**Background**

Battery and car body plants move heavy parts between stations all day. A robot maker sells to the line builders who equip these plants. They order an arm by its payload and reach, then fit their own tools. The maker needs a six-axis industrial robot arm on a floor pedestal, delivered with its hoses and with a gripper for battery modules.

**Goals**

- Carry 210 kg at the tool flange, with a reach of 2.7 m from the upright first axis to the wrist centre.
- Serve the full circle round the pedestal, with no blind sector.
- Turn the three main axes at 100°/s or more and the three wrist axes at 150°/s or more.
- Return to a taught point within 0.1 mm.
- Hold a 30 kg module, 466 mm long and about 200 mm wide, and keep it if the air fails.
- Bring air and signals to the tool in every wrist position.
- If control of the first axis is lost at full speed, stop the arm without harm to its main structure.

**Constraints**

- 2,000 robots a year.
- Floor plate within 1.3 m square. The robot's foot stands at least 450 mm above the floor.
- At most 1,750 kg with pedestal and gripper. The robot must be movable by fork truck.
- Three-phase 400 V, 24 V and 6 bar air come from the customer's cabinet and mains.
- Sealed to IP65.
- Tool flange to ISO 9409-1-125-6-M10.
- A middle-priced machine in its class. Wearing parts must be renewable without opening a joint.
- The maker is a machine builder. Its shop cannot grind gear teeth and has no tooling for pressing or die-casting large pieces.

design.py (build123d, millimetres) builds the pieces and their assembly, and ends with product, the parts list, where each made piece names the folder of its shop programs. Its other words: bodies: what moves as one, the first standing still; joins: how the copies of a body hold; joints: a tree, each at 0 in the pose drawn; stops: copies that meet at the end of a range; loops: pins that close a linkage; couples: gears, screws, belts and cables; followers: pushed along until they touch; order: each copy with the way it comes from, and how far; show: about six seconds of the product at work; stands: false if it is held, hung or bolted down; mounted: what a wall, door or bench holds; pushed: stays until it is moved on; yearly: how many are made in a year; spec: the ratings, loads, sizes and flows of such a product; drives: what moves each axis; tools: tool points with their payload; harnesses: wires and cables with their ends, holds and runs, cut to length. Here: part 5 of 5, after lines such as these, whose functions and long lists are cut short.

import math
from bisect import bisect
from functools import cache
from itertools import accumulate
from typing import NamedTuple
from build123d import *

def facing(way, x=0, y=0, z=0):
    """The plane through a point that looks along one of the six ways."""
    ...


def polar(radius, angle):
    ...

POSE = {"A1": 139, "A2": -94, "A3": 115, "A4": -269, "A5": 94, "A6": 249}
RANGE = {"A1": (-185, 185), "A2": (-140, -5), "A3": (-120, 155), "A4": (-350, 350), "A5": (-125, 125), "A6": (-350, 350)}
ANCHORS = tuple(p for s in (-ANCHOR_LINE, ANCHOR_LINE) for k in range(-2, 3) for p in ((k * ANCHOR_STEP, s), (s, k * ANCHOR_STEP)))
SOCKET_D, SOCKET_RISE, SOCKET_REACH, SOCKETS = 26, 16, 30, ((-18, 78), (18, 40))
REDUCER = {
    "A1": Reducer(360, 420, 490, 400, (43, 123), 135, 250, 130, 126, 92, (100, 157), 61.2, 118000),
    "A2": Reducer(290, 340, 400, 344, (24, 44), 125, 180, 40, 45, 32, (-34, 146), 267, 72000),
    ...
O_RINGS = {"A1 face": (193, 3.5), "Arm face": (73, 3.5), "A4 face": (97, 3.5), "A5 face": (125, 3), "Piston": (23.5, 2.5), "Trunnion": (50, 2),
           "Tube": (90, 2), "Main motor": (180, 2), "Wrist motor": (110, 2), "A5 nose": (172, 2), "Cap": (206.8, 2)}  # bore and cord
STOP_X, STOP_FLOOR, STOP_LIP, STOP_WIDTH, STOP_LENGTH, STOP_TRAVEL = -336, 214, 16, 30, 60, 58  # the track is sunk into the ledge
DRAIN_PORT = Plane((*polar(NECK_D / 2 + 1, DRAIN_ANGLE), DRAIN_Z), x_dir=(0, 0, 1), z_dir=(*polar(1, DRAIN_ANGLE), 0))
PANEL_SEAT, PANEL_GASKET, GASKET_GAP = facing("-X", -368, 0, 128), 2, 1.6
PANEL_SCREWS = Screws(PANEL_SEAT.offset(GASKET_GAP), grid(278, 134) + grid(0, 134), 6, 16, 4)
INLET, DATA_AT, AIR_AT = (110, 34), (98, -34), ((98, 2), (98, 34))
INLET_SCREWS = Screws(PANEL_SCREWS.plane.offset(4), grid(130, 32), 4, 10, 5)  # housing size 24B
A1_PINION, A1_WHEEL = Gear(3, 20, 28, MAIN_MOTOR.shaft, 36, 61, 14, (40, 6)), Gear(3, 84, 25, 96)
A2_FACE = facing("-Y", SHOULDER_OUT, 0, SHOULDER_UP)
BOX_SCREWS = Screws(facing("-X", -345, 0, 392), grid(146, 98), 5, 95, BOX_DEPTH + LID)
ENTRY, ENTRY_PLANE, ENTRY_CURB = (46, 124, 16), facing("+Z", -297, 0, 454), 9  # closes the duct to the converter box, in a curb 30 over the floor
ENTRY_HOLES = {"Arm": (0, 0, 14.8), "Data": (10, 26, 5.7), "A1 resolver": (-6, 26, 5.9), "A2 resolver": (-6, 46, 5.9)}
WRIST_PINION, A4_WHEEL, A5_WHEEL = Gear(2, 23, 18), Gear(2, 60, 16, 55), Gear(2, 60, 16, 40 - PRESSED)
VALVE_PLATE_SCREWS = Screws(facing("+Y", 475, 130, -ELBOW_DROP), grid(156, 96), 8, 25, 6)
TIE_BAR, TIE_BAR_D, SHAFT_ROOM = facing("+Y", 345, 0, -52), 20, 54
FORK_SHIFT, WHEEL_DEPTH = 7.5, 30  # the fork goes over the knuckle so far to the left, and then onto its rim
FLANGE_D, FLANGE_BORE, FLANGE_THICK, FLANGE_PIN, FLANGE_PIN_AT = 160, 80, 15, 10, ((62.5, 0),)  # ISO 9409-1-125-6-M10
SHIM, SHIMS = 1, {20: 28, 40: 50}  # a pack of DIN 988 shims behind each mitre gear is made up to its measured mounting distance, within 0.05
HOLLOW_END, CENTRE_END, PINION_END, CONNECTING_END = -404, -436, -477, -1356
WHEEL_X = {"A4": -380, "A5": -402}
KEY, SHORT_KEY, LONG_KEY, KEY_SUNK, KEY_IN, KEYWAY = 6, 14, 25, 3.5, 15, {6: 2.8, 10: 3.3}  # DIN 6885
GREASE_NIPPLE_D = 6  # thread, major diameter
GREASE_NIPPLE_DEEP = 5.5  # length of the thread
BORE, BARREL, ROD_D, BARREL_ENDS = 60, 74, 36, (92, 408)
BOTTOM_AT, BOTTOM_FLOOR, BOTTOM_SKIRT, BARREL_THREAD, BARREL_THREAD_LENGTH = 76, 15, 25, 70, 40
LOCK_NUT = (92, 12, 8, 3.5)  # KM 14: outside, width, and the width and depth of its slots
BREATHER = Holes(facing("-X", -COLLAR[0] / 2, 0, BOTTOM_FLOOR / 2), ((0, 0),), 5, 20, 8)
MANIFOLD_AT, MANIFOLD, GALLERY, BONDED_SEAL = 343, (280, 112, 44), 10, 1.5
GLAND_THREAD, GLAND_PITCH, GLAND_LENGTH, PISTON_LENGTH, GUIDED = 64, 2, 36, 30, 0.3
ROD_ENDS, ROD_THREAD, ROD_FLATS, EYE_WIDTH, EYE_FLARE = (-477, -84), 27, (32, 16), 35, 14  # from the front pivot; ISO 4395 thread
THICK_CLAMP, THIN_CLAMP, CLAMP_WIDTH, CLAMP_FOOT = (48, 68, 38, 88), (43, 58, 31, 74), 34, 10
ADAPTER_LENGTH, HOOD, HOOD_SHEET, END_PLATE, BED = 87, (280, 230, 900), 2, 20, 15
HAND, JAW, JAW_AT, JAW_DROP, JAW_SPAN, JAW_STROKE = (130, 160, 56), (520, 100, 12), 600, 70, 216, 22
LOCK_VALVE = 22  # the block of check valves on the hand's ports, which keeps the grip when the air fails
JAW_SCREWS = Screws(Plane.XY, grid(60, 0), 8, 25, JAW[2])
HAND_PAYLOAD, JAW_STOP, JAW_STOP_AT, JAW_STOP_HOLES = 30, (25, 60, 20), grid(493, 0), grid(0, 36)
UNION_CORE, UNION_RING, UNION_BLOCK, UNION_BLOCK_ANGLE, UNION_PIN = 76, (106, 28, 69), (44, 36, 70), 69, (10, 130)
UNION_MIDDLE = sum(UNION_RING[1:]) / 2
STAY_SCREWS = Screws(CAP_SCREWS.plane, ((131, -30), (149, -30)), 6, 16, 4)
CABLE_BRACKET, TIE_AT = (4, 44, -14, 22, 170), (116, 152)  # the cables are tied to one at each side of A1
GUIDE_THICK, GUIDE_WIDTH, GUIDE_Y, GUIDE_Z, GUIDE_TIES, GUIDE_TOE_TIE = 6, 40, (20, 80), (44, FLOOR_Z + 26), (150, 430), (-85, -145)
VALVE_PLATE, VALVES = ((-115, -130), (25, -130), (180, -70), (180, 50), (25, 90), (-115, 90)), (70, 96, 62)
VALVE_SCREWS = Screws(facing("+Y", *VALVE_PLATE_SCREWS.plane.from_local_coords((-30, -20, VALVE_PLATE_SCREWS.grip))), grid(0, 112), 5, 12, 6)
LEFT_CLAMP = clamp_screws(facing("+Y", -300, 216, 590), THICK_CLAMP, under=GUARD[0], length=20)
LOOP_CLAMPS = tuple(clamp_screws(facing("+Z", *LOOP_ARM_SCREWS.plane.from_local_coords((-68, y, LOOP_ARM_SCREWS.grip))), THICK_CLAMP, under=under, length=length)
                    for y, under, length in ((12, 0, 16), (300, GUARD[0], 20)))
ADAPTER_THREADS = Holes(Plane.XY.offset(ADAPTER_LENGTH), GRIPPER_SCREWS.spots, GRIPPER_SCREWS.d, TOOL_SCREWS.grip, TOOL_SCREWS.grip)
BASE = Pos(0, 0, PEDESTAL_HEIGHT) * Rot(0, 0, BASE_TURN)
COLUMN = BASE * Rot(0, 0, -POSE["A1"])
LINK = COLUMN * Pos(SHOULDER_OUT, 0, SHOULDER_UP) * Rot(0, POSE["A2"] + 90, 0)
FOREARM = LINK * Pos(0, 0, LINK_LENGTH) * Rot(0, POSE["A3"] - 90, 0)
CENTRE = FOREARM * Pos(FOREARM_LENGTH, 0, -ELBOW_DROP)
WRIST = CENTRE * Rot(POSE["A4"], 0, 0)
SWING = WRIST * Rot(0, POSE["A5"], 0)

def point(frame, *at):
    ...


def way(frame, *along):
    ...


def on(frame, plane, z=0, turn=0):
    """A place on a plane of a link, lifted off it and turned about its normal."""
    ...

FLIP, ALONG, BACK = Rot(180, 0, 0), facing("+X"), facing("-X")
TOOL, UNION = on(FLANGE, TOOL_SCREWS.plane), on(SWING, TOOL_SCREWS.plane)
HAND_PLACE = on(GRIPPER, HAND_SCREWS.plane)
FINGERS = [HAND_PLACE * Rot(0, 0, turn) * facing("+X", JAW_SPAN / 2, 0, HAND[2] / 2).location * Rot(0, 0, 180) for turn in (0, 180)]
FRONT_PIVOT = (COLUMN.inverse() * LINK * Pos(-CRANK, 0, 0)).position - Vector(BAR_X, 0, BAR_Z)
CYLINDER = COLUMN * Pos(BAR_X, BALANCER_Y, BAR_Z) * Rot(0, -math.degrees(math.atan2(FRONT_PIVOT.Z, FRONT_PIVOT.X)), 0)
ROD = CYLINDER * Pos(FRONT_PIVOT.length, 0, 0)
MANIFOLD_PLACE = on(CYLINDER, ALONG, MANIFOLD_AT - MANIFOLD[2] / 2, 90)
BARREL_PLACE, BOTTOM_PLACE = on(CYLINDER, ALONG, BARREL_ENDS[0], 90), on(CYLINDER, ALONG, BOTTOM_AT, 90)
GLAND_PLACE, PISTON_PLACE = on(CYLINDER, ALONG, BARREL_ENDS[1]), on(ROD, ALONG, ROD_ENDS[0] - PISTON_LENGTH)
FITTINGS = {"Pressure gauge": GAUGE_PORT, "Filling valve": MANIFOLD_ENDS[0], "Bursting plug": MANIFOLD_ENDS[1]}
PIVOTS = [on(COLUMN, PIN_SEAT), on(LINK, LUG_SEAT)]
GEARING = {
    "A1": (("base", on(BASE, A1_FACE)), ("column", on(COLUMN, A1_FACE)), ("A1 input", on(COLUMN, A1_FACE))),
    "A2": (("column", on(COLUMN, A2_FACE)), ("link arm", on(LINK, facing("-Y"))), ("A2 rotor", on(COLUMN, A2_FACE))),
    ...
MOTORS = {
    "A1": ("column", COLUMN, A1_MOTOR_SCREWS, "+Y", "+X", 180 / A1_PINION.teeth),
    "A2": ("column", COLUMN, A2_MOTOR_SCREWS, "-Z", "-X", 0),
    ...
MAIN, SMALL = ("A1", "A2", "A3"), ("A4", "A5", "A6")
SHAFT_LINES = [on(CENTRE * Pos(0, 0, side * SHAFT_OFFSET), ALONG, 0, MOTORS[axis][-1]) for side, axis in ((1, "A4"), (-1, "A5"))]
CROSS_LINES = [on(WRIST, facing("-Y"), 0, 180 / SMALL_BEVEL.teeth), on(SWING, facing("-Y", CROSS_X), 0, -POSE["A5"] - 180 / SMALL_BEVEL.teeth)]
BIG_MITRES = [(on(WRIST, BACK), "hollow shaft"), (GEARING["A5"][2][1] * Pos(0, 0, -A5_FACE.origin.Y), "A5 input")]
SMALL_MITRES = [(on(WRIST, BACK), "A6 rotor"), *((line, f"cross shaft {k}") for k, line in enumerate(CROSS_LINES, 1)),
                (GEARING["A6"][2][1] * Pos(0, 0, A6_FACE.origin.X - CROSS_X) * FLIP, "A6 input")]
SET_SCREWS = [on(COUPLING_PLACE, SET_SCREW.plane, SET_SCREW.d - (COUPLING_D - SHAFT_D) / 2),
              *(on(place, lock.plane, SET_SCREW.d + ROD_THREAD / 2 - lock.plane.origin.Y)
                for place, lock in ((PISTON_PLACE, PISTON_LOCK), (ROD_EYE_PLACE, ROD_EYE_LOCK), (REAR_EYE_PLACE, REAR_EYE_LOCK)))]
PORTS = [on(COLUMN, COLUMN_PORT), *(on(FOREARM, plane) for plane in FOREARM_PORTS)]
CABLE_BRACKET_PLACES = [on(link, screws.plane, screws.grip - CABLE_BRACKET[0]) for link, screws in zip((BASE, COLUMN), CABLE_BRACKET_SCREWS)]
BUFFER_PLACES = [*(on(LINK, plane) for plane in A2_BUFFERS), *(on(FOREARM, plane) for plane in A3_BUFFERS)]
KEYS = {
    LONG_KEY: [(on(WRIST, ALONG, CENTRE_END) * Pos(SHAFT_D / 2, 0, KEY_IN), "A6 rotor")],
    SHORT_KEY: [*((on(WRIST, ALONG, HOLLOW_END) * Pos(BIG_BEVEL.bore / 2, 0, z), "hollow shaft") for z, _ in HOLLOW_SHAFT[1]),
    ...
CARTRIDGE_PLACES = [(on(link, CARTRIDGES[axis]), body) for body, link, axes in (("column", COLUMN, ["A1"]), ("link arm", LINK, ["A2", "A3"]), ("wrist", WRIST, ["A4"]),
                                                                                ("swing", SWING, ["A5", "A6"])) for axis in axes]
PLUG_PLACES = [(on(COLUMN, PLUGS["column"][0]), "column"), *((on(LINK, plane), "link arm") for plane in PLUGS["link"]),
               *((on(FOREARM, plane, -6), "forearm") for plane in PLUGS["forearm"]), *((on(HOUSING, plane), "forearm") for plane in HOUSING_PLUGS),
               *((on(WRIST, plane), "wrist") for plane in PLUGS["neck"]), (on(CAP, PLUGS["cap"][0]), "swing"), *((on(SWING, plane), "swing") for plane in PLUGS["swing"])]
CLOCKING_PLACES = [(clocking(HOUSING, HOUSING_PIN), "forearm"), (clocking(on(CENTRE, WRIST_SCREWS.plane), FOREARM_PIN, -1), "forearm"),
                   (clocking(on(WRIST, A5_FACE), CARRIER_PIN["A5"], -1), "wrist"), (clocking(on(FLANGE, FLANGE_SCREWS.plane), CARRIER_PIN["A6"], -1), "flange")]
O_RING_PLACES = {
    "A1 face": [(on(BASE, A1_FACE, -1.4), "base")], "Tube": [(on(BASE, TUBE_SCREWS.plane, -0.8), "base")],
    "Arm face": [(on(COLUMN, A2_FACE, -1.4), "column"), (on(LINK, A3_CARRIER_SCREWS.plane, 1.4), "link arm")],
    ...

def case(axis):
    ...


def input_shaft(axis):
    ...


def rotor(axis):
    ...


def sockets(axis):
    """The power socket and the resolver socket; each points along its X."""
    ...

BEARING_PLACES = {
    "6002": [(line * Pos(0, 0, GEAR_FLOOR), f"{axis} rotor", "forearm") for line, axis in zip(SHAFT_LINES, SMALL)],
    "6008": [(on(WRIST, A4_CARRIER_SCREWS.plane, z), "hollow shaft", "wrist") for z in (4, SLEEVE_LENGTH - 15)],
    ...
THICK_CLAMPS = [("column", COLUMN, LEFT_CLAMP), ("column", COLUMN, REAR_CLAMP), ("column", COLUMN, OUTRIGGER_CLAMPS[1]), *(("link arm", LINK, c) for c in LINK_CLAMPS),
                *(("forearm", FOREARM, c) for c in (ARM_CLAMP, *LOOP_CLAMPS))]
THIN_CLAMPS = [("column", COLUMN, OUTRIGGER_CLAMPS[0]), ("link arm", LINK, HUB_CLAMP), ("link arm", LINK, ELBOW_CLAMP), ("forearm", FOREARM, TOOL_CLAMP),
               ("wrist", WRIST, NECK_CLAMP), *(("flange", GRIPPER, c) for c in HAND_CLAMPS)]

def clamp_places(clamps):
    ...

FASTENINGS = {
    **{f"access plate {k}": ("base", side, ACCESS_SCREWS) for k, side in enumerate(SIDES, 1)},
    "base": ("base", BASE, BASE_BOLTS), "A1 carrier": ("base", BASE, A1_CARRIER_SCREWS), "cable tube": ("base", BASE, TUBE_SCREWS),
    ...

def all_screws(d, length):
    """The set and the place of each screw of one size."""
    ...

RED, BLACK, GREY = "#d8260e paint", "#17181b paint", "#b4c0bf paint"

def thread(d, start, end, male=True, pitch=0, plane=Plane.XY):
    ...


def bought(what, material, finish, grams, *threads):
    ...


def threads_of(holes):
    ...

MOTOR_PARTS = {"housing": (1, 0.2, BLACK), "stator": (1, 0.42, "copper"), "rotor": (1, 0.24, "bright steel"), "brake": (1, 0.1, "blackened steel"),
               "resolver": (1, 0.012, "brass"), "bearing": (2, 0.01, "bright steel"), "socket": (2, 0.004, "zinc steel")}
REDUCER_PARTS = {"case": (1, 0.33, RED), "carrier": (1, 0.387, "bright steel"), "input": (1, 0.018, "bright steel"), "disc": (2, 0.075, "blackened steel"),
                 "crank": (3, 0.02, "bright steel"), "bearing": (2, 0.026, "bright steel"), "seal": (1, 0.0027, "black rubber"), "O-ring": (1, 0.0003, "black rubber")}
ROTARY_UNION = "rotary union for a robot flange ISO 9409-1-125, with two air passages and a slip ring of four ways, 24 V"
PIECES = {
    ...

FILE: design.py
    **{f"Shim {d}": bought(f"pack of shim rings DIN 988 {d} x {outside}, {SHIM} thick", "steel", "bright steel", 0.00615 * (outside ** 2 - d ** 2)) for d, outside in SHIMS.items()},
    "Spacer ring": bought("ground spacer ring 20 x 24 x 2", "hardened steel", "bright steel", 2.1),
    "Small circlip": {**bought("shaft circlip without lugs, SW 20 x 1.2", "spring steel", "blackened steel", 1), "flexible": True},
    "Snap ring": {**bought("bore circlip without lugs, SB 32 x 1.2", "spring steel", "blackened steel", 1.4), "flexible": True},
    "Circlip": {**bought("shaft circlip DIN 471 40 x 1.75", "spring steel", "blackened steel", 6), "flexible": True},
    "Tube seal": bought("rotary shaft seal 90 x 110 x 12", "rubber NBR", "black rubber", 70),
    "A3 input seal": bought("rotary shaft seal 45 x 62 x 8", "rubber FKM", "black rubber", 25),
    "Pinion seal": bought("rotary shaft seal 20 x 30 x 7", "rubber FKM", "black rubber", 6),
    "Trunnion seal": bought("rotary shaft seal 50 x 80 x 8 with dust lip", "rubber FKM", "black rubber", 45),
    "Bore seal": bought("O-ring 54.4 x 3.5, 90 Shore", "rubber NBR", "black rubber", 2.2),
    "Rod seal": bought("hydraulic rod seal 36 x 46 x 7, polyurethane u-cup, 400 bar", "TPU", "blue plastic", 4),
    "Piston seal": bought("hydraulic piston seal 60 x 50 x 7, polyurethane u-cup, 400 bar", "TPU", "blue plastic", 5.5),
    "Rod wiper": bought("polyurethane rod wiper 36 x 44 x 4", "TPU", "blue plastic", 2.5),
    "Rod guide band": {**bought("slit guide band 36 x 39 x 9.5, PTFE with bronze", "PTFE", "brown plastic", 4), "flexible": True},
    "Piston guide band": {**bought("slit guide band 60 x 57 x 9.5, PTFE with bronze", "PTFE", "brown plastic", 6.5), "flexible": True},
    **{f"Bonded seal M{d}": bought(f"bonded seal M{d}, {d + 0.7} x {d + 8} x {BONDED_SEAL}, nitrile, 400 bar", "steel", "zinc steel", d / 7) for d in (14, 18)},
    "Grease nipple": bought("grease nipple M6, DIN 71412 A, straight", "zinc steel", "zinc steel", 3.1, thread(GREASE_NIPPLE_D, -GREASE_NIPPLE_DEEP, 0)),
    # Flange sealant closes the motor plate, the oval cover, the tool flange and the converter box; it is no piece here
    **{f"{name} O-ring": bought(f"O-ring {bore} x {cord}", "rubber NBR", "black rubber", 0.0031 * (bore + cord) * cord ** 2) for name, (bore, cord) in O_RINGS.items()},
    "Oil plug": bought("magnetic screw plug DIN908 M14x1.5 with copper ring", "steel", "zinc steel", 20, thread(14, 0, -10.5)),
    "Drain plug": bought("magnetic taper screw plug DIN906 M14x1.5, with thread sealant", "steel", "zinc steel", 8, thread(14, 0, -8)),
    "Buffer": bought("polyurethane stop buffer 50 x 28 with M10 stud", "TPU", "#e8e2d0 plastic", 90, thread(10, 0, -14)),
    "Stop buffer": bought("hollow cellular polyurethane buffer 80 x 36 x 96, 650 g/l", "foam", "#e8e2d0 plastic", 150),
    "Eye bolt": bought("eye bolt DIN580 M16", "steel", "zinc steel", 273, thread(16, 0, -27)),
    "Accumulator": bought("nitrogen diaphragm accumulator 1 l, 350 bar", "steel", BLACK, 5200, thread(18, 0, -14)),
    "Pressure gauge": bought("pressure gauge 63, back entry, 400 bar", "stainless steel", "stainless steel", 210, thread(14, 0, -12)),
    "Filling valve": bought("hydraulic filling coupling M14x1.5, 630 bar", "steel", "zinc steel", 35, thread(14, 0, -12)),
    "Bursting plug": bought("bursting disc fitting M14x1.5, 330 bar", "steel", "zinc steel", 30, thread(14, 0, -12)),
    "Breather": bought("sintered bronze breather M5", "brass", "brass", 3, thread(BREATHER.d, 0, -5)),
    "Lock nut": bought("slotted lock nut KM 14, M70x2, DIN 981", "steel", "blackened steel", 240, thread(BARREL_THREAD, 0, LOCK_NUT[1], False, GLAND_PITCH)),
    "Cable entry": bought("split cable grommet block for four cables", "TPE", "black plastic", 150),
    "Thick hose clamp": bought("system holder for corrugated conduit 36", "PA6", "black plastic", 130),
    "Thin hose clamp": bought("system holder for corrugated conduit 32", "PA6", "black plastic", 90),
    "Hose gland": bought("push-in wall gland for corrugated conduit 32", "TPE", "black plastic", 85),
    "Conduit seal": bought("sealing insert for six cables, for a conduit gland 32, IP66", "TPE", "black plastic", 12),
    "Cable bush": bought("flared push-in cable bush for a tube of 82 bore", "PA6", "black plastic", 65),
    "Hatch O-ring": bought("O-ring 136 x 3", "rubber NBR", "black rubber", 3.9),
    "Motor inlet": bought("modular heavy-duty connector size 24B, bulkhead housing, 690 V: 18 contacts of 40 A, 12 of 10 A, and an earth bar on its leading frame", "aluminium", "grey paint", 420),
    "Data inlet": bought("M17 panel socket, 8 contacts", "brass", "zinc steel", 45, thread(18, 0, -12)),
    "Air bulkhead": bought("bulkhead union M14x1.5", "brass", "zinc steel", 30, thread(14, 0, -12)),
    "Signal inlet": bought("M12 panel socket, 8 contacts, with M14 fixing thread", "brass", "zinc steel", 30, thread(14, 0, -12)),
    "Valve terminal": bought("valve terminal with four 5/2 solenoid valves and an M8 sensor input, 24 V", "aluminium", "#b9bcc0 plastic", 700),
    "Union rotor": bought(ROTARY_UNION, "steel", "bright steel", 6200, *threads_of(ADAPTER_THREADS)),
    "Union stator": bought(ROTARY_UNION, "aluminium", "aluminium", 700),
    "Hand body": bought("wide parallel gripper with two air cylinders, bore 40, piloted check valves and two jaw sensors on an M8 socket", "aluminium", "aluminium", 3200),
    "Hand finger": bought("wide parallel gripper with two air cylinders, bore 40, piloted check valves and two jaw sensors on an M8 socket", "steel", "bright steel", 1050, *threads_of(JAW_SCREWS.tapped())),
}


def copies(name, *numbers):
    return [f"{name}-{n}" for n in numbers or (1,)]


def ones(*names):
    return [f"{name}-1" for name in names]


def upto(name, count):
    return copies(name, *range(1, count + 1))


def screw_set(name):
    s = FASTENINGS[name][2]
    return [f"Screw M{s.d}x{s.length}-{k}" for k, (owner, _) in enumerate(all_screws(s.d, s.length), 1) if owner == name]


def motor_parts(axis, *parts):
    kind, k = ("Main", MAIN.index(axis)) if axis in MAIN else ("Wrist", SMALL.index(axis))
    return [f"{kind} motor {part}-{k * MOTOR_PARTS[part][0] + n + 1}" for part in parts or MOTOR_PARTS for n in range(MOTOR_PARTS[part][0])]


def reducer_parts(axis, *parts):
    return [copy for part in parts or REDUCER_PARTS for copy in upto(f"{axis} reducer {part}", REDUCER_PARTS[part][0])]


def bearing(size, n):
    return [f"Bearing {size} inner-{n}", f"Bearing {size} outer-{n}"]


def bodies():
    found = {
        "base": ones("Pedestal foot", "Base", "Dowel 16x40"),
        "trailing stop": ones("Trailing stop"),
        "column": ones("Column", "Stop nose", "Tube seal", "Eye bolt", "Converter box", "Converter lid", "Converter board", "Outrigger", "Hose guard", "Pivot pin", "Hose gland",
                       "Cable entry", "Cable guide", "Grease nipple") + ["Cable bracket-2"] + upto("Standoff", 4) + upto("Spring pin", 2),
        "link arm": ones("Link arm", "Hose bracket", "Elbow cover") + ["Pivot pin-2", "Grease nipple-2"] + upto("Buffer", 2),
        "cylinder": ones("Rear eye", "Barrel bottom", "Lock nut", "Barrel", "Manifold", "Gland", *FITTINGS, "Breather", "Bore seal", "Rod seal", "Rod guide band", "Rod wiper")
        + upto("Accumulator", 2) + upto("Bonded seal M14", 3) + upto("Bonded seal M18", 2) + ["Set screw-4"],
        "piston": ones("Piston", "Piston rod", "Rod eye", "Piston seal", "Piston guide band") + copies("Set screw", 2, 3),
        "forearm": ones("Forearm", "A3 input seal", "Loop arm", "Valve plate", "Valve terminal", "Motor plate", "Wrist housing", "Hatch O-ring", "Conduit seal") + copies("Buffer", 3, 4)
        + upto("Pinion seal", 2) + copies("Hose gland", 2, 3) + ["Hose guard-2"],
        "wrist": ones("Wrist body", "Bearing sleeve", "Trunnion seal", "Neck bracket"),
        "swing": ones("Swing housing", "Round cap", "Oval cover", "Union stator", "Union stay") + upto("Trunnion", 2),
        "flange": ones("Tool flange", "Tool pin", "Union rotor", "Gripper bed", "Gripper hood", "Hand body") + upto("End plate", 2) + upto("Gripper web", 2),
        **{f"jaw {k}": [f"Hand finger-{k}", f"Jaw-{k}", f"Jaw ledge-{k}", *copies("Jaw stop", 2 * k - 1, 2 * k)] for k in (1, 2)},
        "A1 rotor": ones("A1 pinion", "End washer", "Pinion screw"), "A1 input": ones("A1 wheel"), "A2 rotor": [], "A3 rotor": [], "A5 motor bearings": [], "needle cages": [],
        "A4 rotor": ones("A4 pinion shaft", "Connecting shaft", "Shaft hub", "Spline sleeve"), "A4 input": ones("A4 wheel"),
        "A5 rotor": ["A5 pinion shaft-1", "Connecting shaft-2", "Shaft hub-2", "Spline sleeve-2"],
        "hollow shaft": ones("Hollow shaft", "A5 wheel", "A5 bevel pinion", "Circlip", "Snap ring"), "A5 input": ones("A5 bevel gear"),
        "A6 rotor": ones("Centre shaft", "A6 bevel gear", "Coupling", "Set screw", "Small circlip", "Spacer ring"), "A6 input": ["A6 bevel gear-4"],
        **{f"cross shaft {k}": [f"Cross shaft-{k}", f"Cross wheel-{k}", f"A6 bevel gear-{k + 1}"] for k in (1, 2)},
    }
    for name, (body, *_) in FASTENINGS.items():
        found[body] += screw_set(name)
    for axis, ((carrier_body, _), (case_body, _), (input_body, _)) in GEARING.items():
        found[carrier_body] += reducer_parts(axis, "carrier", "disc", "crank")  # the cranks also spin and the discs orbit
        found[case_body] += reducer_parts(axis, "case", "bearing", "seal", "O-ring")
        found[input_body] += reducer_parts(axis, "input")
        found[MOTORS[axis][0]] += motor_parts(axis, "housing", "stator", "brake", "resolver", "socket")
        found["A5 motor bearings" if axis == "A5" else MOTORS[axis][0]] += motor_parts(axis, "bearing")
        found[f"{axis} rotor"] += motor_parts(axis, "rotor")
    for size, places in BEARING_PLACES.items():
        for n, (_, *sides) in enumerate(places, 1):
            for body, copy in zip(sides, bearing(size, n)):
                found[body].append(copy)
    for name, places in (("Long key", KEYS[LONG_KEY]), ("Short key", KEYS[SHORT_KEY]), ("Oil plug", PLUG_PLACES), ("Shim 40", BIG_MITRES), ("Shim 20", SMALL_MITRES),
                         *((name, CARTRIDGE_PLACES) for name in ("Zeroing cartridge", "Gauge pin", "Gauge spring", "Gauge clip")),
                         ("Clocking pin", CLOCKING_PLACES),
                         *((f"{seat} O-ring", places) for seat, places in O_RING_PLACES.items())):
        for n, (_, body) in enumerate(places, 1):
            found[body].append(f"{name}-{n}")
    for name, clamps in (("Thick hose clamp", THICK_CLAMPS), ("Thin hose clamp", THIN_CLAMPS)):
        for n, (body, *_) in enumerate(clamps, 1):
            found[body].append(f"{name}-{n}")
    return found


def hinge(name, fixed, moving, place, axis=(0, 0, 1), **more):
    return {"name": name, "type": "hinge", "on": fixed, "moves": moving, "at": point(place, 0, 0, 0), "axis": way(place, *axis), **more}


def slide(name, fixed, moving, place, axis, travel, **more):
    return {**hinge(name, fixed, moving, place, axis), "type": "slide", "range": travel, **more}


def travel(axis):
    return [end - POSE[axis] for end in RANGE[axis]]


PISTON_AT = FRONT_PIVOT.length + ROD_ENDS[0]
JOINTS = [
    hinge("A1", "base", "column", case("A1"), (0, 0, -1), range=travel("A1")),
    hinge("A2", "column", "link arm", LINK, (0, 1, 0), range=travel("A2")),
    hinge("A3", "link arm", "forearm", FOREARM, (0, 1, 0), range=travel("A3")),
    hinge("A4", "forearm", "wrist", WRIST, (1, 0, 0), range=travel("A4")),
    hinge("A5", "wrist", "swing", SWING, (0, 1, 0), range=travel("A5")),
    hinge("A6", "swing", "flange", TOOL, range=travel("A6")),
    hinge("balancer swing", "column", "cylinder", CYLINDER, (0, 1, 0)),
    slide("balancer stroke", "cylinder", "piston", GLAND_PLACE, (0, 0, 1), [BOTTOM_AT + BOTTOM_FLOOR + PISTON_LENGTH - PISTON_AT, BARREL_ENDS[1] - GLAND_LENGTH - PISTON_AT]),
    slide("trailing stop", "base", "trailing stop", BASE * Pos(STOP_X, 0, STOP_FLOOR), (0, 1, 0), [-STOP_TRAVEL, STOP_TRAVEL]),
    *(slide(f"jaw {k}", "flange", f"jaw {k}", finger, (0, 0, 1), [-JAW_STROKE, JAW_STROKE]) for k, finger in enumerate(FINGERS, 1)),
    # The wrist is coupled: the A5 motor also turns with A4, and the A6 motor with A4 and A5.
    hinge("A5 rotor by A4", "forearm", "A5 motor bearings", rotor("A5")),
    hinge("A6 rotor by A5", "wrist", "needle cages", on(WRIST, ALONG, HOLLOW_END)),
    *(hinge(f"{axis} rotor", {"A5": "A5 motor bearings", "A6": "needle cages"}.get(axis, MOTORS[axis][0]), f"{axis} rotor", rotor(axis)) for axis in MOTORS),
    *(hinge(f"{axis} input", body, f"{axis} input", input_shaft(axis)) for axis, body in (("A1", "column"), ("A4", "forearm"), ("A5", "wrist"), ("A6", "swing"))),
    hinge("hollow shaft", "wrist", "hollow shaft", on(WRIST, ALONG, WHEEL_X["A5"])),
    *(hinge(f"cross shaft {k}", "swing", f"cross shaft {k}", line * Pos(0, 0, 60)) for k, line in enumerate(CROSS_LINES, 1)),
]


def couple(follows, drive, ratio, between, **more):
    return {"follows": follows, "drive": drive, "ratio": ratio, "between": between, **more}


A1_STAGE, WRIST_STAGE = A1_WHEEL.teeth / A1_PINION.teeth, A4_WHEEL.teeth / WRIST_PINION.teeth
COUPLES = [
    *(couple(GEARING[axis][2][0], axis, REDUCER[axis].ratio, reducer_parts(axis, "input", "case" if axis in ("A2", "A5") else "carrier"), unit=True) for axis in GEARING),
    couple("A1 rotor", "A1 input", A1_STAGE, ones("A1 pinion", "A1 wheel")),
    couple("A4 rotor", "A4 input", WRIST_STAGE, ones("A4 pinion shaft", "A4 wheel")),
    couple("hollow shaft", "A5 input", 1, ones("A5 bevel pinion", "A5 bevel gear")),
    couple("A5 rotor", "hollow shaft", -WRIST_STAGE, ones("A5 pinion shaft", "A5 wheel")),
    couple("cross shaft 2", "A6 input", 1, copies("A6 bevel gear", 3, 4)),
    couple("cross shaft 1", "cross shaft 2", -1, copies("Cross wheel", 1, 2)),
    couple("A6 rotor", "cross shaft 1", 1, copies("A6 bevel gear", 1, 2)),
    couple("A5 rotor by A4", "A4", -WRIST_STAGE, ones("A5 pinion shaft", "A5 wheel")),
    couple("A6 rotor by A5", "A5", -1, copies("A6 bevel gear", 1, 2)),
]

# The keyed wheels and hubs among these are shrunk on warm, so that no force goes through a motor or a reducer
PRESS_FITS = [
    ("Tube seal-1", "Column-1"), ("A3 input seal-1", "Forearm-1"), ("Hose gland-1", "Column-1"), ("Hose gland-2", "Forearm-1"), ("Hose gland-3", "Forearm-1"),
    *((copy, "Motor plate-1") for copy in upto("Pinion seal", 2)),
    *((copy, "Base-1") for copy in upto("Stop buffer", 2)),
    *((f"Crush tube-{n}", f"Stop buffer-{n}") for n in (1, 2)), *((copy, "Cable tube-1") for copy in upto("Cable bush", 2)), ("Conduit seal-1", "Hose gland-3"),
    *((copy, "Converter lid-1") for copy in upto("Standoff", 4)),
    *((copy, f"{SMALL[k - 1]} pinion shaft-1") for k in (1, 2) for copy in (f"Bearing 6002 inner-{k}", f"Bearing 6904 inner-{4 + k}")),
    ("Bearing 6008 outer-2", "Bearing sleeve-1"), ("Bearing sleeve-1", "Wrist body-1"), ("Bearing 6804 inner-1", "Centre shaft-1"),
    *((f"Shaft hub-{k}", f"Wrist motor rotor-{k}") for k in (1, 2)),
    *((copy, "Hollow shaft-1") for copy in upto("Bearing 6008 inner", 2) + ones("Bearing HK2016 outer", "A5 wheel", "A5 bevel pinion")),
    ("Bearing 6010 outer-1", "Wrist body-1"), ("Trunnion seal-1", "Wrist body-1"),
    *((f"Bearing 6904 inner-{n}", f"Cross shaft-{(n + 1) // 2}") for n in range(1, 5)),
    ("Bearing SL04 outer-1", "Rear eye-1"), ("Bearing SL04 outer-2", "Rod eye-1"), ("Tool pin-1", "Tool flange-1"),
    *zip(ones("Flat-sided pin", "Dowel 16x40") + upto("Spring pin", 2) + upto("Clocking pin", 4),
         ones(*["Pedestal top"] * 2, *["Stop nose"] * 2, *["Motor plate"] * 2, "A5 reducer carrier", "Tool flange")),
    ("A4 wheel-1", "A4 reducer input-1"), ("A5 bevel gear-1", "A5 reducer input-1"),
    ("A6 bevel gear-1", "Centre shaft-1"), ("A6 bevel gear-4", "A6 reducer input-1"),
    *((copy, f"Cross shaft-{k}") for k in (1, 2) for copy in (f"Cross wheel-{k}", f"A6 bevel gear-{k + 1}")),
    ("Cable entry-1", "Column-1"), ("Piston seal-1", "Piston-1"),
]
# Retaining compound sets once the trunnion is screwed home, so that the ring neither creeps nor is preloaded
RETAINED = ("Bearing 6010 inner-1", "Trunnion-1")
# Arc welds
WELDS = [
    *((f"Pedestal wall-{k}", other) for k in range(1, 5) for other in ("Pedestal foot-1", "Pedestal top-1", f"Pedestal wall-{k % 4 + 1}")),
    ("Manifold-1", "Barrel-1"),
    *((f"{end}-{k}", f"Connecting shaft-{k}") for k in (1, 2) for end in ("Shaft hub", "Spline sleeve")),
]


def put(names, place=None, distance=60, axis=(0, 0, 1)):
    """A step of assembly; a negative distance comes from the other side."""
    step = {"put": [names] if isinstance(names, str) else names}
    return step if place is None else {**step, "from": [math.copysign(1, distance) * v for v in way(place, *axis)], "travel": abs(distance)}


def screw(name):
    _, link, screws = FASTENINGS[name]
    return put(screw_set(name), on(link, screws.plane), screws.length + 10)


def fix(names, fastening, distance=60):
    """Puts pieces on from the side of their screws' heads, and then the screws."""
    _, link, screws = FASTENINGS[fastening]
    return [put(names, on(link, screws.plane), distance), screw(fastening)]


def lead_in(copy, place, *moves):
    """A step with several straight moves, from the piece's place outward."""
    return {"put": [copy], "path": [way(place, *move) for move in moves]}


def round_the_axis(names, fastening, lift, spread):
    """Steps for pieces on a circle of screws that come in from the side, under an overhang."""
    _, link, screws = FASTENINGS[fastening]
    return [lead_in(copy, on(link, screws.plane), (0, 0, lift), (spread * x, spread * y, 0)) for copy, (x, y) in zip(names, screws.spots)]


def keys(length, *numbers, along=()):
    return [lead_in(f"{'Long' if length == LONG_KEY else 'Short'} key-{n}", KEYS[length][n - 1][0], (5, 0, 0), *((0, 0, z) for z in along)) for n in numbers]


def o_ring(seat, n=1, distance=10):
    return put(f"{seat} O-ring-{n}", O_RING_PLACES[seat][n - 1][0], distance)


def stretched(copy):
    return {**put(copy), "in_place": "opened"}


def group(name, *steps):
    return {"group": name, "steps": list(steps)}


def cross_cartridge(k):
    line = CROSS_LINES[k - 1]
    return group(f"cross cartridge {k}", put(f"Trunnion-{k}"), put(bearing("6904", 2 * k - 1), line, -30), put(bearing("6904", 2 * k), line, 30),
                 put(f"Cross shaft-{k}", line, 110), put(f"Shim 20-{k + 1}", line, -30), *keys(SHORT_KEY, 2 + 2 * k, 3 + 2 * k), put(f"A6 bevel gear-{k + 1}", line, -40))


def pinion_group(k):
    axis, line = SMALL[k - 1], SHAFT_LINES[k - 1]
    return group(f"{axis} pinion", put(f"{axis} pinion shaft-1"), put(bearing("6002", k), line, 20), put(bearing("6904", 4 + k), line, -70))


def rear_drive(k):
    line = SHAFT_LINES[k - 1]
    return group(f"rear drive {k}", put(f"Connecting shaft-{k}"), put(f"Shaft hub-{k}", line, -50), put(f"Spline sleeve-{k}", line, 50),
                 put(motor_parts(SMALL[k - 1]), line, -50))


def jaw_group(k):
    return group(f"jaw {k}", put(f"Jaw-{k}"), *fix(f"Jaw ledge-{k}", f"ledge {k}"), put(copies("Jaw stop", 2 * k - 1, 2 * k), FINGERS[k - 1], -30), screw(f"jaw stops {k}"))


def gauge_group(n, place):
    return group(f"gauge pin {n}", put(f"Gauge pin-{n}"), put(f"Gauge spring-{n}", place, -45), put(f"Zeroing cartridge-{n}", place, -50), put(f"Gauge clip-{n}", place, -8, (1, 0, 0)))


def zeroing(n):
    return put(f"@gauge pin {n}", CARTRIDGE_PLACES[n - 1][0], 28)


UP, AHEAD, PUSH = Location(), on(WRIST, ALONG), on(CYLINDER, ALONG)
ORDER = [
    put("Pedestal foot-1"),
    *(put(copy, UP) for copy in upto("Pedestal wall", 4) + ones("Pedestal top")),
    put(upto("Floor anchor", len(ANCHORS)) + ones("Dowel 16x40", "Flat-sided pin"), UP),
    *(step for k in range(1, 5) for step in fix(f"Access plate-{k}", f"access plate {k}")),
    group("A1 gear", put(reducer_parts("A1")), *fix("A1 wheel-1", "A1 wheel")),
    group("base", put("Base-1"), o_ring("A1 face"), o_ring("Tube"), put("Drain plug-1", on(BASE, DRAIN_PORT), 14), screw("base earth")),
    *(gauge_group(n, place) for n, (place, _) in enumerate(CARTRIDGE_PLACES, 1)),
    group("nose", put("Stop nose-1"), zeroing(1)),
    group("turret", put("Column-1"), put("Eye bolt-1", UP, 30), put("Tube seal-1", UP, -100), *fix("@A1 gear", "A1 case", 100), *fix("@nose", "nose"),
          put(upto("Spring pin", 2), UP, -50), *fix("@base", "A1 carrier", 150), *fix("Cable tube-1", "cable tube", 460),
          put("Cable bush-1", UP, -30), lead_in("Cable bush-2", COLUMN, (0, 0, 90), (-100, 0, 0), (0, 0, 400)),
          lead_in("Cable guide-1", COLUMN, (0, -sum(GUIDE_Y) / 2, 0), (0, 0, -490)),
          *fix("Cable bracket-2", "cable bracket 2", 340)),
    put("@turret", UP, 100), *round_the_axis(upto("Washer", 8), "base", 10, 0.5), *round_the_axis(screw_set("base"), "base", 65, 0.5),
    *(group(f"stop buffer {n}", put(f"Stop buffer-{n}"), put(f"Crush tube-{n}", BASE, 90, (0, 1, 0))) for n in (1, 2)),
    *(put(name, UP, 100) for name in ("@stop buffer 1", "@stop buffer 2", "Trailing stop-1")), *fix("Stop cover-1", "stop cover", 12),
    group("link arm", put("Link arm-1"), screw("link earth"), o_ring("Arm face", 2, -10), *fix(reducer_parts("A2"), "A2 case", 130)),
    o_ring("Arm face"), put("@link arm", on(COLUMN, A2_FACE), 120), screw("A2 carrier"),
    group("forearm", put("Forearm-1"), put("A3 input seal-1", case("A3"), -110), *fix(reducer_parts("A3"), "A3 case", 220)),
    put("@forearm", case("A3"), 140), screw("A3 carrier"),
    group("A1 drive", put(motor_parts("A1")), *(put(copy, rotor("A1")) for copy in ones("A1 pinion", "End washer", "Pinion screw"))),
    put("Cable entry-1", UP, 260), *(o_ring("Main motor", n) for n in (1, 2, 3)),
    *fix("@A1 drive", "A1 motor", 340), *fix(motor_parts("A2"), "A2 motor", 240), *fix(motor_parts("A3"), "A3 motor", 120),
    group("centre shaft", put("Centre shaft-1"), put(bearing("6804", 1), AHEAD, -410), put("Small circlip-1", AHEAD, -410)),
    group("shaft cartridge", put("Bearing sleeve-1"), put(bearing("6008", 1), AHEAD, -40), put(bearing("6008", 2), AHEAD, 40), put("Hollow shaft-1", AHEAD, -230),
          put("Circlip-1", AHEAD, -180), put(bearing("HK2016", 1), AHEAD, -30), put("Shim 40-1", AHEAD, 40), *keys(SHORT_KEY, 2),
          put("A5 bevel pinion-1", AHEAD, 40), put("@centre shaft", AHEAD, 420), *(put(copy, AHEAD, 30) for copy in ones("Snap ring", "Spacer ring", "Shim 20")),
          *keys(SHORT_KEY, 3, along=[30]), put("A6 bevel gear-1", AHEAD, 30)),
    # the A5 reducer stands on the back of its carrier while the pin is pressed in
    group("A5 gear", put(reducer_parts("A5", "carrier", "case", "input", "disc", "crank", "bearing", "seal", "O-ring")), put("Clocking pin-3", case("A5"), -20),
          put("Shim 40-2", case("A5"), -40), *keys(SHORT_KEY, 8), put("A5 bevel gear-1", case("A5"), -40)),
    group("A6 gear", put(reducer_parts("A6")), put("Shim 20-4", case("A6"), 30), *keys(SHORT_KEY, 9), put("A6 bevel gear-4", case("A6"), 30)),
    cross_cartridge(1), cross_cartridge(2), pinion_group(1), pinion_group(2),
    group("motor plate", put("Motor plate-1"), put("Clocking pin-1", AHEAD, 20), put("Clocking pin-2", AHEAD, -20), put(upto("Pinion seal", 2), AHEAD, -50), o_ring("Wrist motor", 3)),
    group("wrist gear", put("Wrist housing-1"), *fix(reducer_parts("A4"), "A4 case", 90), put("A4 wheel-1", AHEAD, -70), put("@A4 pinion", AHEAD, -80), put("@A5 pinion", AHEAD, -80)),
    group("wrist", put("Wrist body-1"), o_ring("A4 face"), o_ring("A5 face"), put("@shaft cartridge", AHEAD, -240), put("@wrist gear", AHEAD, -210),
          *round_the_axis(screw_set("A4 carrier"), "A4 carrier", 48, 1), *keys(SHORT_KEY, 1, along=[-100]),
          put("A5 wheel-1", AHEAD, -100), *keys(LONG_KEY, 1, along=[-100]), put("Coupling-1", AHEAD, -80), put("Set screw-1", SET_SCREWS[0], 120),
          *fix("@motor plate", "motor plate", 80), *fix(motor_parts("A6"), "A6 motor"), put(bearing("6010", 1), CROSS_LINES[0], 30), put("Trunnion seal-1", CROSS_LINES[0], 20)),
    *fix("@wrist", "wrist", 300),
    group("cap", put("Round cap-1"), stretched("Cap O-ring-1")),
    lead_in("Swing housing-1", SWING, (0, FORK_SHIFT, 0), (220, 0, 0)), o_ring("A5 nose", 1, 50), *fix("@A5 gear", "A5 case", 110), screw("A5 carrier"),
    *fix("@cap", "cap"), o_ring("Trunnion", 1, 50),
    *fix("@cross cartridge 1", "trunnion 1", 120), *fix("@cross cartridge 2", "trunnion 2", 120), put("Cross wheel-1", CROSS_LINES[0], 40),
    put("Cross wheel-2", CROSS_LINES[0], 40), *fix("Oval cover-1", "oval"), *fix("@A6 gear", "A6 case"),
    group("flange", put("Tool flange-1"), put("Clocking pin-4", TOOL, -20), put("Tool pin-1", TOOL, 20)), *fix("@flange", "flange"),
    o_ring("Wrist motor", 1), o_ring("Wrist motor", 2), rear_drive(1), *fix("@rear drive 1", "A4 motor", 970), rear_drive(2), *fix("@rear drive 2", "A5 motor", 970),
    group("gland", put("Gland-1"), *map(stretched, ones("Bore seal", "Rod guide band", "Rod seal", "Rod wiper"))),
    group("piston", put("Piston rod-1"), stretched("Piston O-ring-1"), put("Piston-1", PUSH, -40), put("Set screw-2", SET_SCREWS[1], 20),
          *map(stretched, ones("Piston seal", "Piston guide band"))),
    group("rear end", put("Barrel bottom-1"), put("Rear eye-1", PUSH, -40), put("Set screw-4", SET_SCREWS[3], 35)),
    group("counterbalance", put("Barrel-1"), put("Manifold-1", PUSH, 90), put("Lock nut-1", PUSH, -45), put("@rear end", PUSH, -35), put("@piston", PUSH, 330),
          put("@gland", PUSH, 220), put("Rod eye-1", PUSH, 40), put("Set screw-3", SET_SCREWS[2], 20), put(bearing("SL04", 1), PIVOTS[0]), put(bearing("SL04", 2), PIVOTS[0]),
          put(upto("Bonded seal M18", 2), PUSH, -10), put(upto("Accumulator", 2), PUSH, -20),
          *(put(copy, on(MANIFOLD_PLACE, port), 20) for n, (name, port) in enumerate(FITTINGS.items(), 1) for copy in (f"Bonded seal M14-{n}", f"{name}-1")),
          put("Breather-1", on(BOTTOM_PLACE, BREATHER.plane), 20)),
    {**put("@counterbalance", PIVOTS[0], 260), "turn": {"at": point(CYLINDER, 0, 0, 0), "axis": way(CYLINDER, 0, 1, 0), "angle": 11}},
    put(upto("Pivot pin", 2), PIVOTS[0], 180), put(upto("Grease nipple", 2), PIVOTS[0], 100),
    *(put(f"Buffer-{n}", place, 18) for n, place in enumerate(BUFFER_PLACES, 1)),
    *(put(f"Oil plug-{n}", place, 14) for n, (place, _) in enumerate(PLUG_PLACES, 1)),
    *map(zeroing, range(2, 7)),
    put("Panel gasket-1", on(BASE, PANEL_SEAT), 20),
    *fix("Outrigger-1", "outrigger"), *fix("Hose bracket-1", "hose bracket"), *fix("Elbow cover-1", "elbow cover", 110), *fix("Loop arm-1", "loop arm"),
    put("Hose guard-1", on(COLUMN, LEFT_CLAMP.plane)), put("Hose guard-2", on(FOREARM, LOOP_CLAMPS[1].plane)),
    *(put(f"Hose gland-{n}", port, 30) for n, port in enumerate(PORTS, 1)),
    put("Conduit seal-1", PORTS[2], 40), put("Hatch O-ring-1", on(FOREARM, VALVE_PLATE_SCREWS.plane), 10),
    *fix("Union stay-1", "stay"), *fix(ones("Union rotor", "Union stator"), "tool"),
    *fix("End plate-1", "gripper"), put(upto("Gripper web", 2), TOOL), screw("web 2"), *fix("End plate-2", "web 3"),
    *fix("Gripper bed-1", "bed"), screw("web 1"), *fix(ones("Hand body") + upto("Hand finger", 2), "hand"),
    *(step for k in (1, 2) for step in (jaw_group(k), *fix(f"@jaw {k}", f"jaw {k}"))),
    put("Gripper hood-1", HAND_PLACE, -240), screw("hood 1"), screw("hood 2"),
    *(step for n in range(1, len(THICK_CLAMPS) + 1) for step in fix(f"Thick hose clamp-{n}", f"thick clamp {n}", 20)),
    *(step for n in (1, 2, 3) for step in fix(f"Thin hose clamp-{n}", f"thin clamp {n}", 20)),
    *fix("Valve plate-1", "valve plate"), *fix("Valve terminal-1", "valves"), *fix("Neck bracket-1", "neck bracket"),
    *(step for n in (4, 5, 6, 7) for step in fix(f"Thin hose clamp-{n}", f"thin clamp {n}", 20)),
    group("panel", put("Connector panel-1"), *fix("Motor inlet-1", "inlet"), *fix("Cable bracket-1", "cable bracket 1"),
          put(ones("Data inlet", "Air bulkhead", "Signal inlet"), on(BASE, PANEL_SCREWS.plane), 20)),
    *fix("@panel", "panel"),
    group("converter", put("Converter lid-1"), put(upto("Standoff", 4), on(COLUMN, BOX_SCREWS.plane), 20), *fix("Converter board-1", "board")),
    put("Converter box-1", on(COLUMN, BOX_SCREWS.plane), 100), *fix("@converter", "box", 45),
]

# The cabinet, which is left out, holds the six drivers, the six brake outputs and the two-channel stop circuit that cuts both. It supplies:
#   400 V three-phase to each motor through the motor inlet: 22.5 A to A1, A2 and A3 on 4 mm2, 10 A to A4, A5 and A6 on 1.5 mm2 (PTFE-insulated), and their peaks for a second;
#   24 V, 1.2 A to each brake, on two more cores of its motor's cable;
#   24 V, 0.3 A to the converter board through the data inlet. The board makes 5 V and 3.3 V and reads each resolver and winding temperature on a cable of its own;
#   6 bar and 24 V, 0.2 A to the gripper's valves through the air bulkhead and the signal inlet. The same cable brings back the two jaw sensors, which report a missed or lost grip.
# The base and the link arm have earth wires of their own; the column and the forearm are earthed through their motors' bare flanges.
MOTOR_CORES = (("U", "black"), ("V", "brown"), ("PE", "green-yellow"), ("BRAKE+", "red 1 mm2"), ("BRAKE-", "blue 1 mm2"), ("W", "grey"))  # M23, 5 + PE: earth is the third


def end(copy, place, at, out, by, **more):
    return {"on": copy, "by": by, "at": point(place, *at), "out": way(place, *out), **more}


def hold(copy, place, at, along):
    return {"by": copy, "at": point(place, *at), "along": way(place, *along)}


def led(frame, *spots):
    return [point(frame, *spot) for spot in spots]


def motor_plugs(kind, *axes):
    k = ("power", "resolver").index(kind)
    return {f"{axis} {kind}": end(motor_parts(axis, "socket")[k], sockets(axis)[k], (SOCKET_REACH, 0, SOCKET_RISE), (1, 0, 0), ("M23 6", "M23 12")[k],
                                  keyed="by the length of each branch") for axis in axes}


def board_plugs(*numbers):
    return {f"J{n}": {"board": "Converter board-1", "ref": f"J{n}", "keyed": "numbered sleeves"} for n in numbers}


def motor_cable(k, axis):
    """At the inlet the phases come first, then the brakes, then the earth bar."""
    size, amps = ("4", 22.5) if axis in MAIN else ("1.5", 10)
    pins = {"U": (3 * k + 1, amps), "V": (3 * k + 2, amps), "W": (3 * k + 3, amps), "BRAKE+": (2 * k + 19, 1.2), "BRAKE-": (2 * k + 20, 1.2), "PE": (k + 31, 0)}
    cores = [[net if net == "PE" else f"{axis} {net}", str(pins[net][0]), str(n), colour, pins[net][1]] for n, (net, colour) in enumerate(MOTOR_CORES, 1)]
    return {"kind": f"6x{size} screened PTFE robot cable", "from": "inlet", "to": f"{axis} power", "cores": cores}


def resolver_cable(n):
    nets = ((f"EXC{n}+", "white"), (f"EXC{n}-", "brown"), (f"SIN{n}+", "green"), (f"SIN{n}-", "yellow"), (f"COS{n}+", "grey"), (f"COS{n}-", "pink"),
            (f"TEMP{n}", "blue"), ("GND", "red"), ("GND", "black"))
    return {"kind": "9x0.14 screened robot cable, four twisted pairs and the screen's drain wire", "from": f"J{n}", "to": f"A{n} resolver",
            "cores": [[net, str(k), str(k), colour, 0.03] for k, (net, colour) in enumerate(nets, 1)]}


def clamp_holds(kind, clamps, size, *numbers):
    return {f"{kind.lower()} {n}": hold(f"{kind} hose clamp-{n}", clamp_places(clamps)[n - 1], (0, 0, size[2]), (1, 0, 0)) for n in numbers}


def earth(name, out):
    _, link, screws = FASTENINGS[name]
    place = on(link, screws.plane)
    return end(screw_set(name)[0], place, (*screws.spots[0], 0), out, "ring M6", row=way(place, 0, 0, 1))

def entry(name):
    return {"entry": hold("Cable entry-1", on(COLUMN, ENTRY_PLANE), (*ENTRY_HOLES[name][:2], ENTRY[2] / 2), (0, 0, 1))}


def tie(copy, place, at, along):
    return {"tie": copy, "at": point(place, *at), "along": way(place, *along)}


def bracket_tie(n, bundle, aside=0, along=(0, 0, 1)):
    return tie(f"Cable bracket-{n}", CABLE_BRACKET_PLACES[n - 1], (aside, CABLE_BRACKET[3] + bundle / 2, TIE_AT[n - 1]), along)


def covered(cover, *via):
    return {"via": list(via), "cover": cover}


def tool_ends(name, copy, ports):
    return {f"{name} {n}": end(copy, port, (0, 0, 0), (0, 0, 1), by) for n, (port, by) in enumerate(zip(ports, ("fitting", "fitting", "M8 4")), 1)}


def tool_lines(start, stop):
    """The hoses that shut and open the hand, and the cable of its jaw sensors."""
    return [*({"kind": "blue PU hose 8x6", "d": 8, "from": f"{start} {n}", "to": f"{stop} {n}"} for n in (1, 2)),
            {"kind": "4x0.25 robot cable", "from": f"{start} 3", "to": f"{stop} 3", "amps": 0.05}]


PANEL_PLACE, VALVE_PLACE = on(BASE, INLET_SCREWS.plane), on(FOREARM, VALVE_SCREWS.plane)
THIN, THICK, LAST_CLAMP = "conduit 32", "conduit 36", f"Thin hose clamp-{len(THIN_CLAMPS)}"
NECK_TURN = ((-460, -15), (-410, -70), (-365, -125), (-320, -180), (-265, -230))
TRUNK = 37  # the sleeve through A1
COIL = ((280, 228, 55), (320, 270, 20), (310, 330, 20), (310, 30, 20), (300, 90, 20), (280, 150, 20),  # radius, angle, height
        (260, 210, 20), (240, 270, 20), (220, 330, 20), (205, 20, 25), (190, 60, 50))
HARNESSES = [
    {"name": "Arm", "after": "Thin hose clamp-3",
     "ends": {"inlet": end("Connector panel-1", PANEL_PLACE, (0, 0, -12), (0, 0, -1), "heavy-duty 38", drawn="Motor inlet-1", amps=40, mm2=6),
              "base earth": earth("base earth", (1, 0, 0)), "link earth": earth("link earth", (0, 1, 0)),
              "data inlet": end("Connector panel-1", PANEL_PLACE, (*DATA_AT, -12), (0, 0, -1), "M17 8", drawn="Data inlet-1"),
              **{f"panel {n}": end(copy, PANEL_PLACE, (*spot, -12), (0, 0, -1), by) for n, copy, spot, by in zip((1, 2), ones("Air bulkhead", "Signal inlet"), AIR_AT, ("fitting", "M12 8"))},
              **{f"valves {n}": end("Valve terminal-1", VALVE_PLACE, (-VALVES[0] / 2, y, 22), (-1, 0, 0), by, after=LAST_CLAMP) for n, y, by in ((1, -30, "fitting"), (2, 0, "M12 8"))},
              **motor_plugs("power", *MOTORS), **motor_plugs("resolver", "A3", *SMALL), **board_plugs(3, 4, 5, 6, 7)},
     "holds": {**{f"gland {n}": hold(f"Hose gland-{n}", port, (0, 0, -1), (0, 0, 1)) for n, port in enumerate(PORTS, 1)}, **clamp_holds("Thin", THIN_CLAMPS, THIN_CLAMP, 1, 2, 3), **entry("Arm"),
               **clamp_holds("Thick", THICK_CLAMPS, THICK_CLAMP, *range(1, 9)), "data entry": entry("Data")["entry"],
               "base tie": bracket_tie(1, TRUNK, -14, (-0.85, -0.2, 0.5)), "column tie": bracket_tie(2, 25),
               "guide toe": tie("Cable guide-1", COLUMN, (*GUIDE_TOE_TIE, GUIDE_Z[0] + GUIDE_THICK + TRUNK / 2), (*polar(1, -5), 0)),
               **{name: tie("Cable guide-1", COLUMN, (0, GUIDE_Y[0] - TRUNK / 2, z), (0, 0, 1)) for name, z in zip(("guide tie", "fork"), GUIDE_TIES)},
               "upper tie": tie("Forearm-1", FOREARM, TIE_BAR.origin + (0, 0, 25), (0, 1, 0)), "lower tie": tie("Forearm-1", FOREARM, TIE_BAR.origin + (0, 20, -19), (0, 1, 0)),
               "duct": {"at": point(COLUMN, -325, 0, 392), "along": way(COLUMN, -1, 0, 0)}, "elbow": {"at": point(FOREARM, 20, 190, -170), "along": way(FOREARM, -1, 0, 0)}},
     "runs": [*([name, length, "base tie"] for name, length in (("inlet", 140), ("data inlet", 230), ("panel 1", 230), ("panel 2", 215))),
              # the flat coil in the base winds and unwinds with A1 like a clock spring, so that nothing is twisted
              covered("sleeve", "base tie", 3100, *led(BASE, *((*polar(r, angle), z) for r, angle, z in COIL)), "guide toe", 265, "guide tie", 277, "fork"),
              covered("sleeve", "fork", 215, "gland 1"), covered("sleeve", "fork", 205, "column tie"),
              ["column tie", 570, *led(COLUMN, (10, 50, 680), (70, 95, 703), (145, 150, 640), (90, 160, 570)), "A1 power"],
              ["column tie", 685, *led(COLUMN, (10, 70, 720), (50, 190, 790), (100, 290, 640)), "A2 power"],
              ["column tie", 655, *led(COLUMN, (-10, 80, 690), (-40, 150, 600), (-150, 170, 500), (-270, 80, 540)), "data entry", 215, "J7"],
              covered("sleeve", "fork", 520, *led(COLUMN, (-40, 40, 520), (-70, 130, 565), (-140, 215, 580), (-220, 262, 588)), "thick 1"),
              covered("sleeve", "gland 1", 705, *led(COLUMN, (-40, 0, 540), (-100, 140, 500), (-240, 130, 520), (-285, 30, 520)), "entry", 80, "duct"),
              ["base tie", 200, "base earth"], ["thin 2", 160, "link earth"],
              *(["duct", length, f"J{n}"] for n, length in ((3, 90), (4, 85), (5, 100), (6, 95))),
              covered(THIN, "gland 1", 245, *led(COLUMN, (-30, -260, 475)), "thin 1"),
              covered(THIN, "thin 1", 700, *led(COLUMN, (260, -290, 440)), "thin 2"),
              covered(THIN, "thin 2", 1105, *led(LINK, (0, -275, 500)), "thin 3"),
              covered(THIN, "thin 3", 900, *led(LINK, (70, -335, 1190), (250, -330, 1140)), *led(FOREARM, (410, -220, 15)), "gland 2"),
              covered("sleeve", "gland 2", 148, "upper tie", 170, "gland 3"), covered("sleeve", "gland 2", 180, "lower tie"),
              *(["lower tie", length, f"A6 {kind}"] for kind, length in (("power", 165), ("resolver", 120))),
              covered(THIN, "gland 3", 345, *led(FOREARM, (200, 210, -100)), "elbow"),
              *(["elbow", length, f"A3 {kind}"] for kind, length in (("power", 185), ("resolver", 205))),
              *(["elbow", length, *led(FOREARM, (-160, 150, -130), (-190, 130, 0)), f"A4 {kind}"] for kind, length in (("power", 460), ("resolver", 480))),
              *(["elbow", 500, *led(FOREARM, (-290, 100, -300)), f"A5 {kind}"] for kind in ("power", "resolver")),
              covered(THICK, "thick 1", 540, *led(COLUMN, (-470, 190, 520), (-500, 30, 480)), "thick 2"),
              covered(THICK, "thick 2", 730, *led(COLUMN, (-400, -320, 470), (-180, -420, 450)), "thick 3"),
              covered(THICK, "thick 3", 775, *led(COLUMN, (330, -450, 520)), "thick 4"),
              covered(THICK, "thick 4", 635, "thick 5"),
              covered(THICK, "thick 5", 1330, *led(LINK, (150, -400, 1060), (420, -240, 1120), (430, -50, 1175)), "thick 6"),
              covered(THICK, "thick 6", 450, "thick 7"),
              covered(THICK, "thick 7", 520, *led(FOREARM, (-410, 156, 250)), "thick 8"),
              *(["thick 8", length, *led(FOREARM, (60, 270, 170), (260, 190, 50)), f"valves {n}"] for n, length in ((1, 730), (2, 710)))],
     "wires": [["PE", f"inlet.{pin}", f"{name} earth.1", "2.5 mm2 green-yellow flex"] for pin, name in ((37, "base"), (38, "link"))],
     "cables": [*(motor_cable(k, axis) for k, axis in enumerate(MOTORS)), *map(resolver_cable, (3, 4, 5, 6)),
                {"kind": "4x0.34 screened robot cable", "from": "data inlet", "to": "J7",
                 "cores": [[net, str(k), str(k), colour, amps] for k, (net, colour, amps) in enumerate((("+24V", "red", 0.3), ("GND", "blue", 0.3), ("A", "white", 0.02), ("B", "green", 0.02)), 1)]},
                {"kind": "blue PU hose 12x8", "d": 12, "from": "panel 1", "to": "valves 1"}, {"kind": "8x0.25 screened robot cable", "from": "panel 2", "to": "valves 2", "amps": 0.2}]},
    *({"name": f"A{n} resolver", "after": LAST_CLAMP, "ends": {**motor_plugs("resolver", f"A{n}"), **board_plugs(n)}, "cables": [resolver_cable(n)],
       "holds": entry(f"A{n} resolver"), "runs": [[f"J{n}", inner, "entry", outer, *led(COLUMN, (-290, 60, 510), *spots), f"A{n} resolver"]]}
      for n, inner, outer, spots in ((1, 160, 555, ((-200, 150, 520), (-20, 150, 600))), (2, 165, 1025, ((-200, 160, 500), (-10, 130, 600), (30, 170, 760), (110, 300, 650))))),
    {"name": "Tool hose",
     "ends": {**tool_ends("valve", "Valve terminal-1", [VALVE_PLACE * facing("+X", VALVES[0] / 2, y, 22).location for y in (-22, 22, 0)]),
              **tool_ends("union", "Union stator-1", [UNION * Rot(0, 0, UNION_BLOCK_ANGLE) * facing("-Y", r, -UNION_BLOCK[1] / 2, UNION_MIDDLE + z).location for r, z in ((66, -10), (66, 10), (82, 0))])},
     "holds": {**clamp_holds("Thin", THIN_CLAMPS, THIN_CLAMP, 4, 5), "stay": tie("Union stay-1", on(SWING, STAY_SCREWS.plane, STAY_SCREWS.grip), (185, -34, 9), (1, -0.2, 0))},
     "runs": [*([f"valve {n}", length, "thin 4"] for n, length in enumerate((160, 160, 125), 1)), *(["stay", length, f"union {n}"] for n, length in enumerate((135, 155, 120), 1)),
              # the conduit winds round the forearm either way and follows only A4; the bare lines go on over A5
              covered(THIN, "thin 4", 1330, *led(CENTRE, *((x, *polar(180, angle)) for x, angle in NECK_TURN)), "thin 5"),
              ["thin 5", 400, *led(WRIST, (0, 185, 0)), "stay"]],
     "cables": tool_lines("valve", "union")},
    {"name": "Gripper hose",
     "ends": {**tool_ends("union", "Union rotor-1", [on(TOOL * Rot(0, 0, angle), facing("-Y", 0, -FLANGE_D / 2, ADAPTER_LENGTH - 9)) for angle in (-15, 15, 0)]),
              **tool_ends("hand", "Hand body-1", [on(HAND_PLACE, facing("-Y", x, -HAND[1] / 2 - LOCK_VALVE, HAND[2] / 2)) for x in (-20, 20, 0)])},
     "holds": clamp_holds("Thin", THIN_CLAMPS, THIN_CLAMP, 6, 7),
     "runs": [*([f"union {n}", length, "thin 6"] for n, length in enumerate((180, 180, 145), 1)), covered(THIN, "thin 6", 262, "thin 7"),
              *(["thin 7", length, f"hand {n}"] for n, length in enumerate((135, 135, 105), 1))],
     "cables": tool_lines("union", "hand")},
]


# Rated and peak torque at the joint in N m, and speed in degrees a second. The counterbalance takes up to 5300 N m off A2.
RATINGS = {"A1": (5800, 14500, 100), "A2": (6100, 15800, 115), "A3": (5700, 12000, 112), "A4": (1500, 4000, 179), "A5": (1400, 2800, 172), "A6": (800, 2000, 219)}


def pose(seconds, **angles):
    return {"move": {axis: angle - POSE[axis] for axis, angle in angles.items()}, "seconds": seconds}


product = {
    "name": "Six-axis industrial robot, 210 kg, 2.7 m",
    "yearly": 2000,
    "pieces": PIECES,
    "bodies": bodies(),
    "joins": [[*pair, "press"] for pair in PRESS_FITS] + [[*pair, "weld"] for pair in WELDS] + [[*RETAINED, "glue"]],
    "joints": JOINTS,
    "loops": [{"between": ["piston", "link arm"], "at": point(ROD, 0, 0, 0), "axis": way(ROD, 0, 1, 0)}],
    "couples": COUPLES,
    # The nose pushes the trailing stop either way, and so reaches a buffer just past each end of A1
    "followers": [{"joint": "trailing stop", "between": ones("Trailing stop", "Stop nose"), "pushed": True}],
    "stops": [{"joint": "trailing stop", "at": side * STOP_TRAVEL, "between": ["Trailing stop-1", f"Stop buffer-{n}"]} for n, side in ((1, 1), (2, -1))],
    "drives": [
        # The A6 motor turns with A4 as well as with A5
        *({"joint": axis, "by": motor_parts(axis, "stator", "rotor"), "rated": rated, "peak": peak, "speed": speed, "brake": True,
           **{"A5": {"with": "A4"}, "A6": {"with": "A5"}}.get(axis, {})} for axis, (rated, peak, speed) in RATINGS.items()),
        *({"joint": f"jaw {k}", "by": ["Hand body-1", f"Hand finger-{k}"], "rated": 470, "peak": 560, "speed": 100} for k in (1, 2)),
    ],
    "tools": [{"on": "Tool flange-1", "at": point(TOOL, 0, 0, 0), "payload_kg": 210},
              {"on": "Hand body-1", "at": point(HAND_PLACE, 0, 0, JAW_DROP + JAW[1]), "payload_kg": HAND_PAYLOAD}],
    "harnesses": HARNESSES,
    "order": ORDER,
    "show": [
        pose(1.4, A1=90, A2=-60, A3=105, A4=-180, A5=45, A6=180),
        {"move": {"jaw 1": -JAW_STROKE, "jaw 2": -JAW_STROKE}, "seconds": 0.4},
        pose(0.9, A2=-100, A3=85, A5=-15, A6=270),
        pose(1.6, A1=-50, A2=-55, A3=85, A5=30, A6=180),
        {"move": {"jaw 1": JAW_STROKE, "jaw 2": JAW_STROKE}, "seconds": 0.5},
        pose(2.1, **POSE),
    ],
    "stands": False,
    "mounted": ones("Pedestal foot") + upto("Floor anchor", len(ANCHORS)),
    "spec": {"grams": 1568000, "volts": 400, "ip": 65, "mates": [["Tool flange-1", "PCD 125"]], "loads": [{"in": "Barrel-1", "bar": 280}]},
}
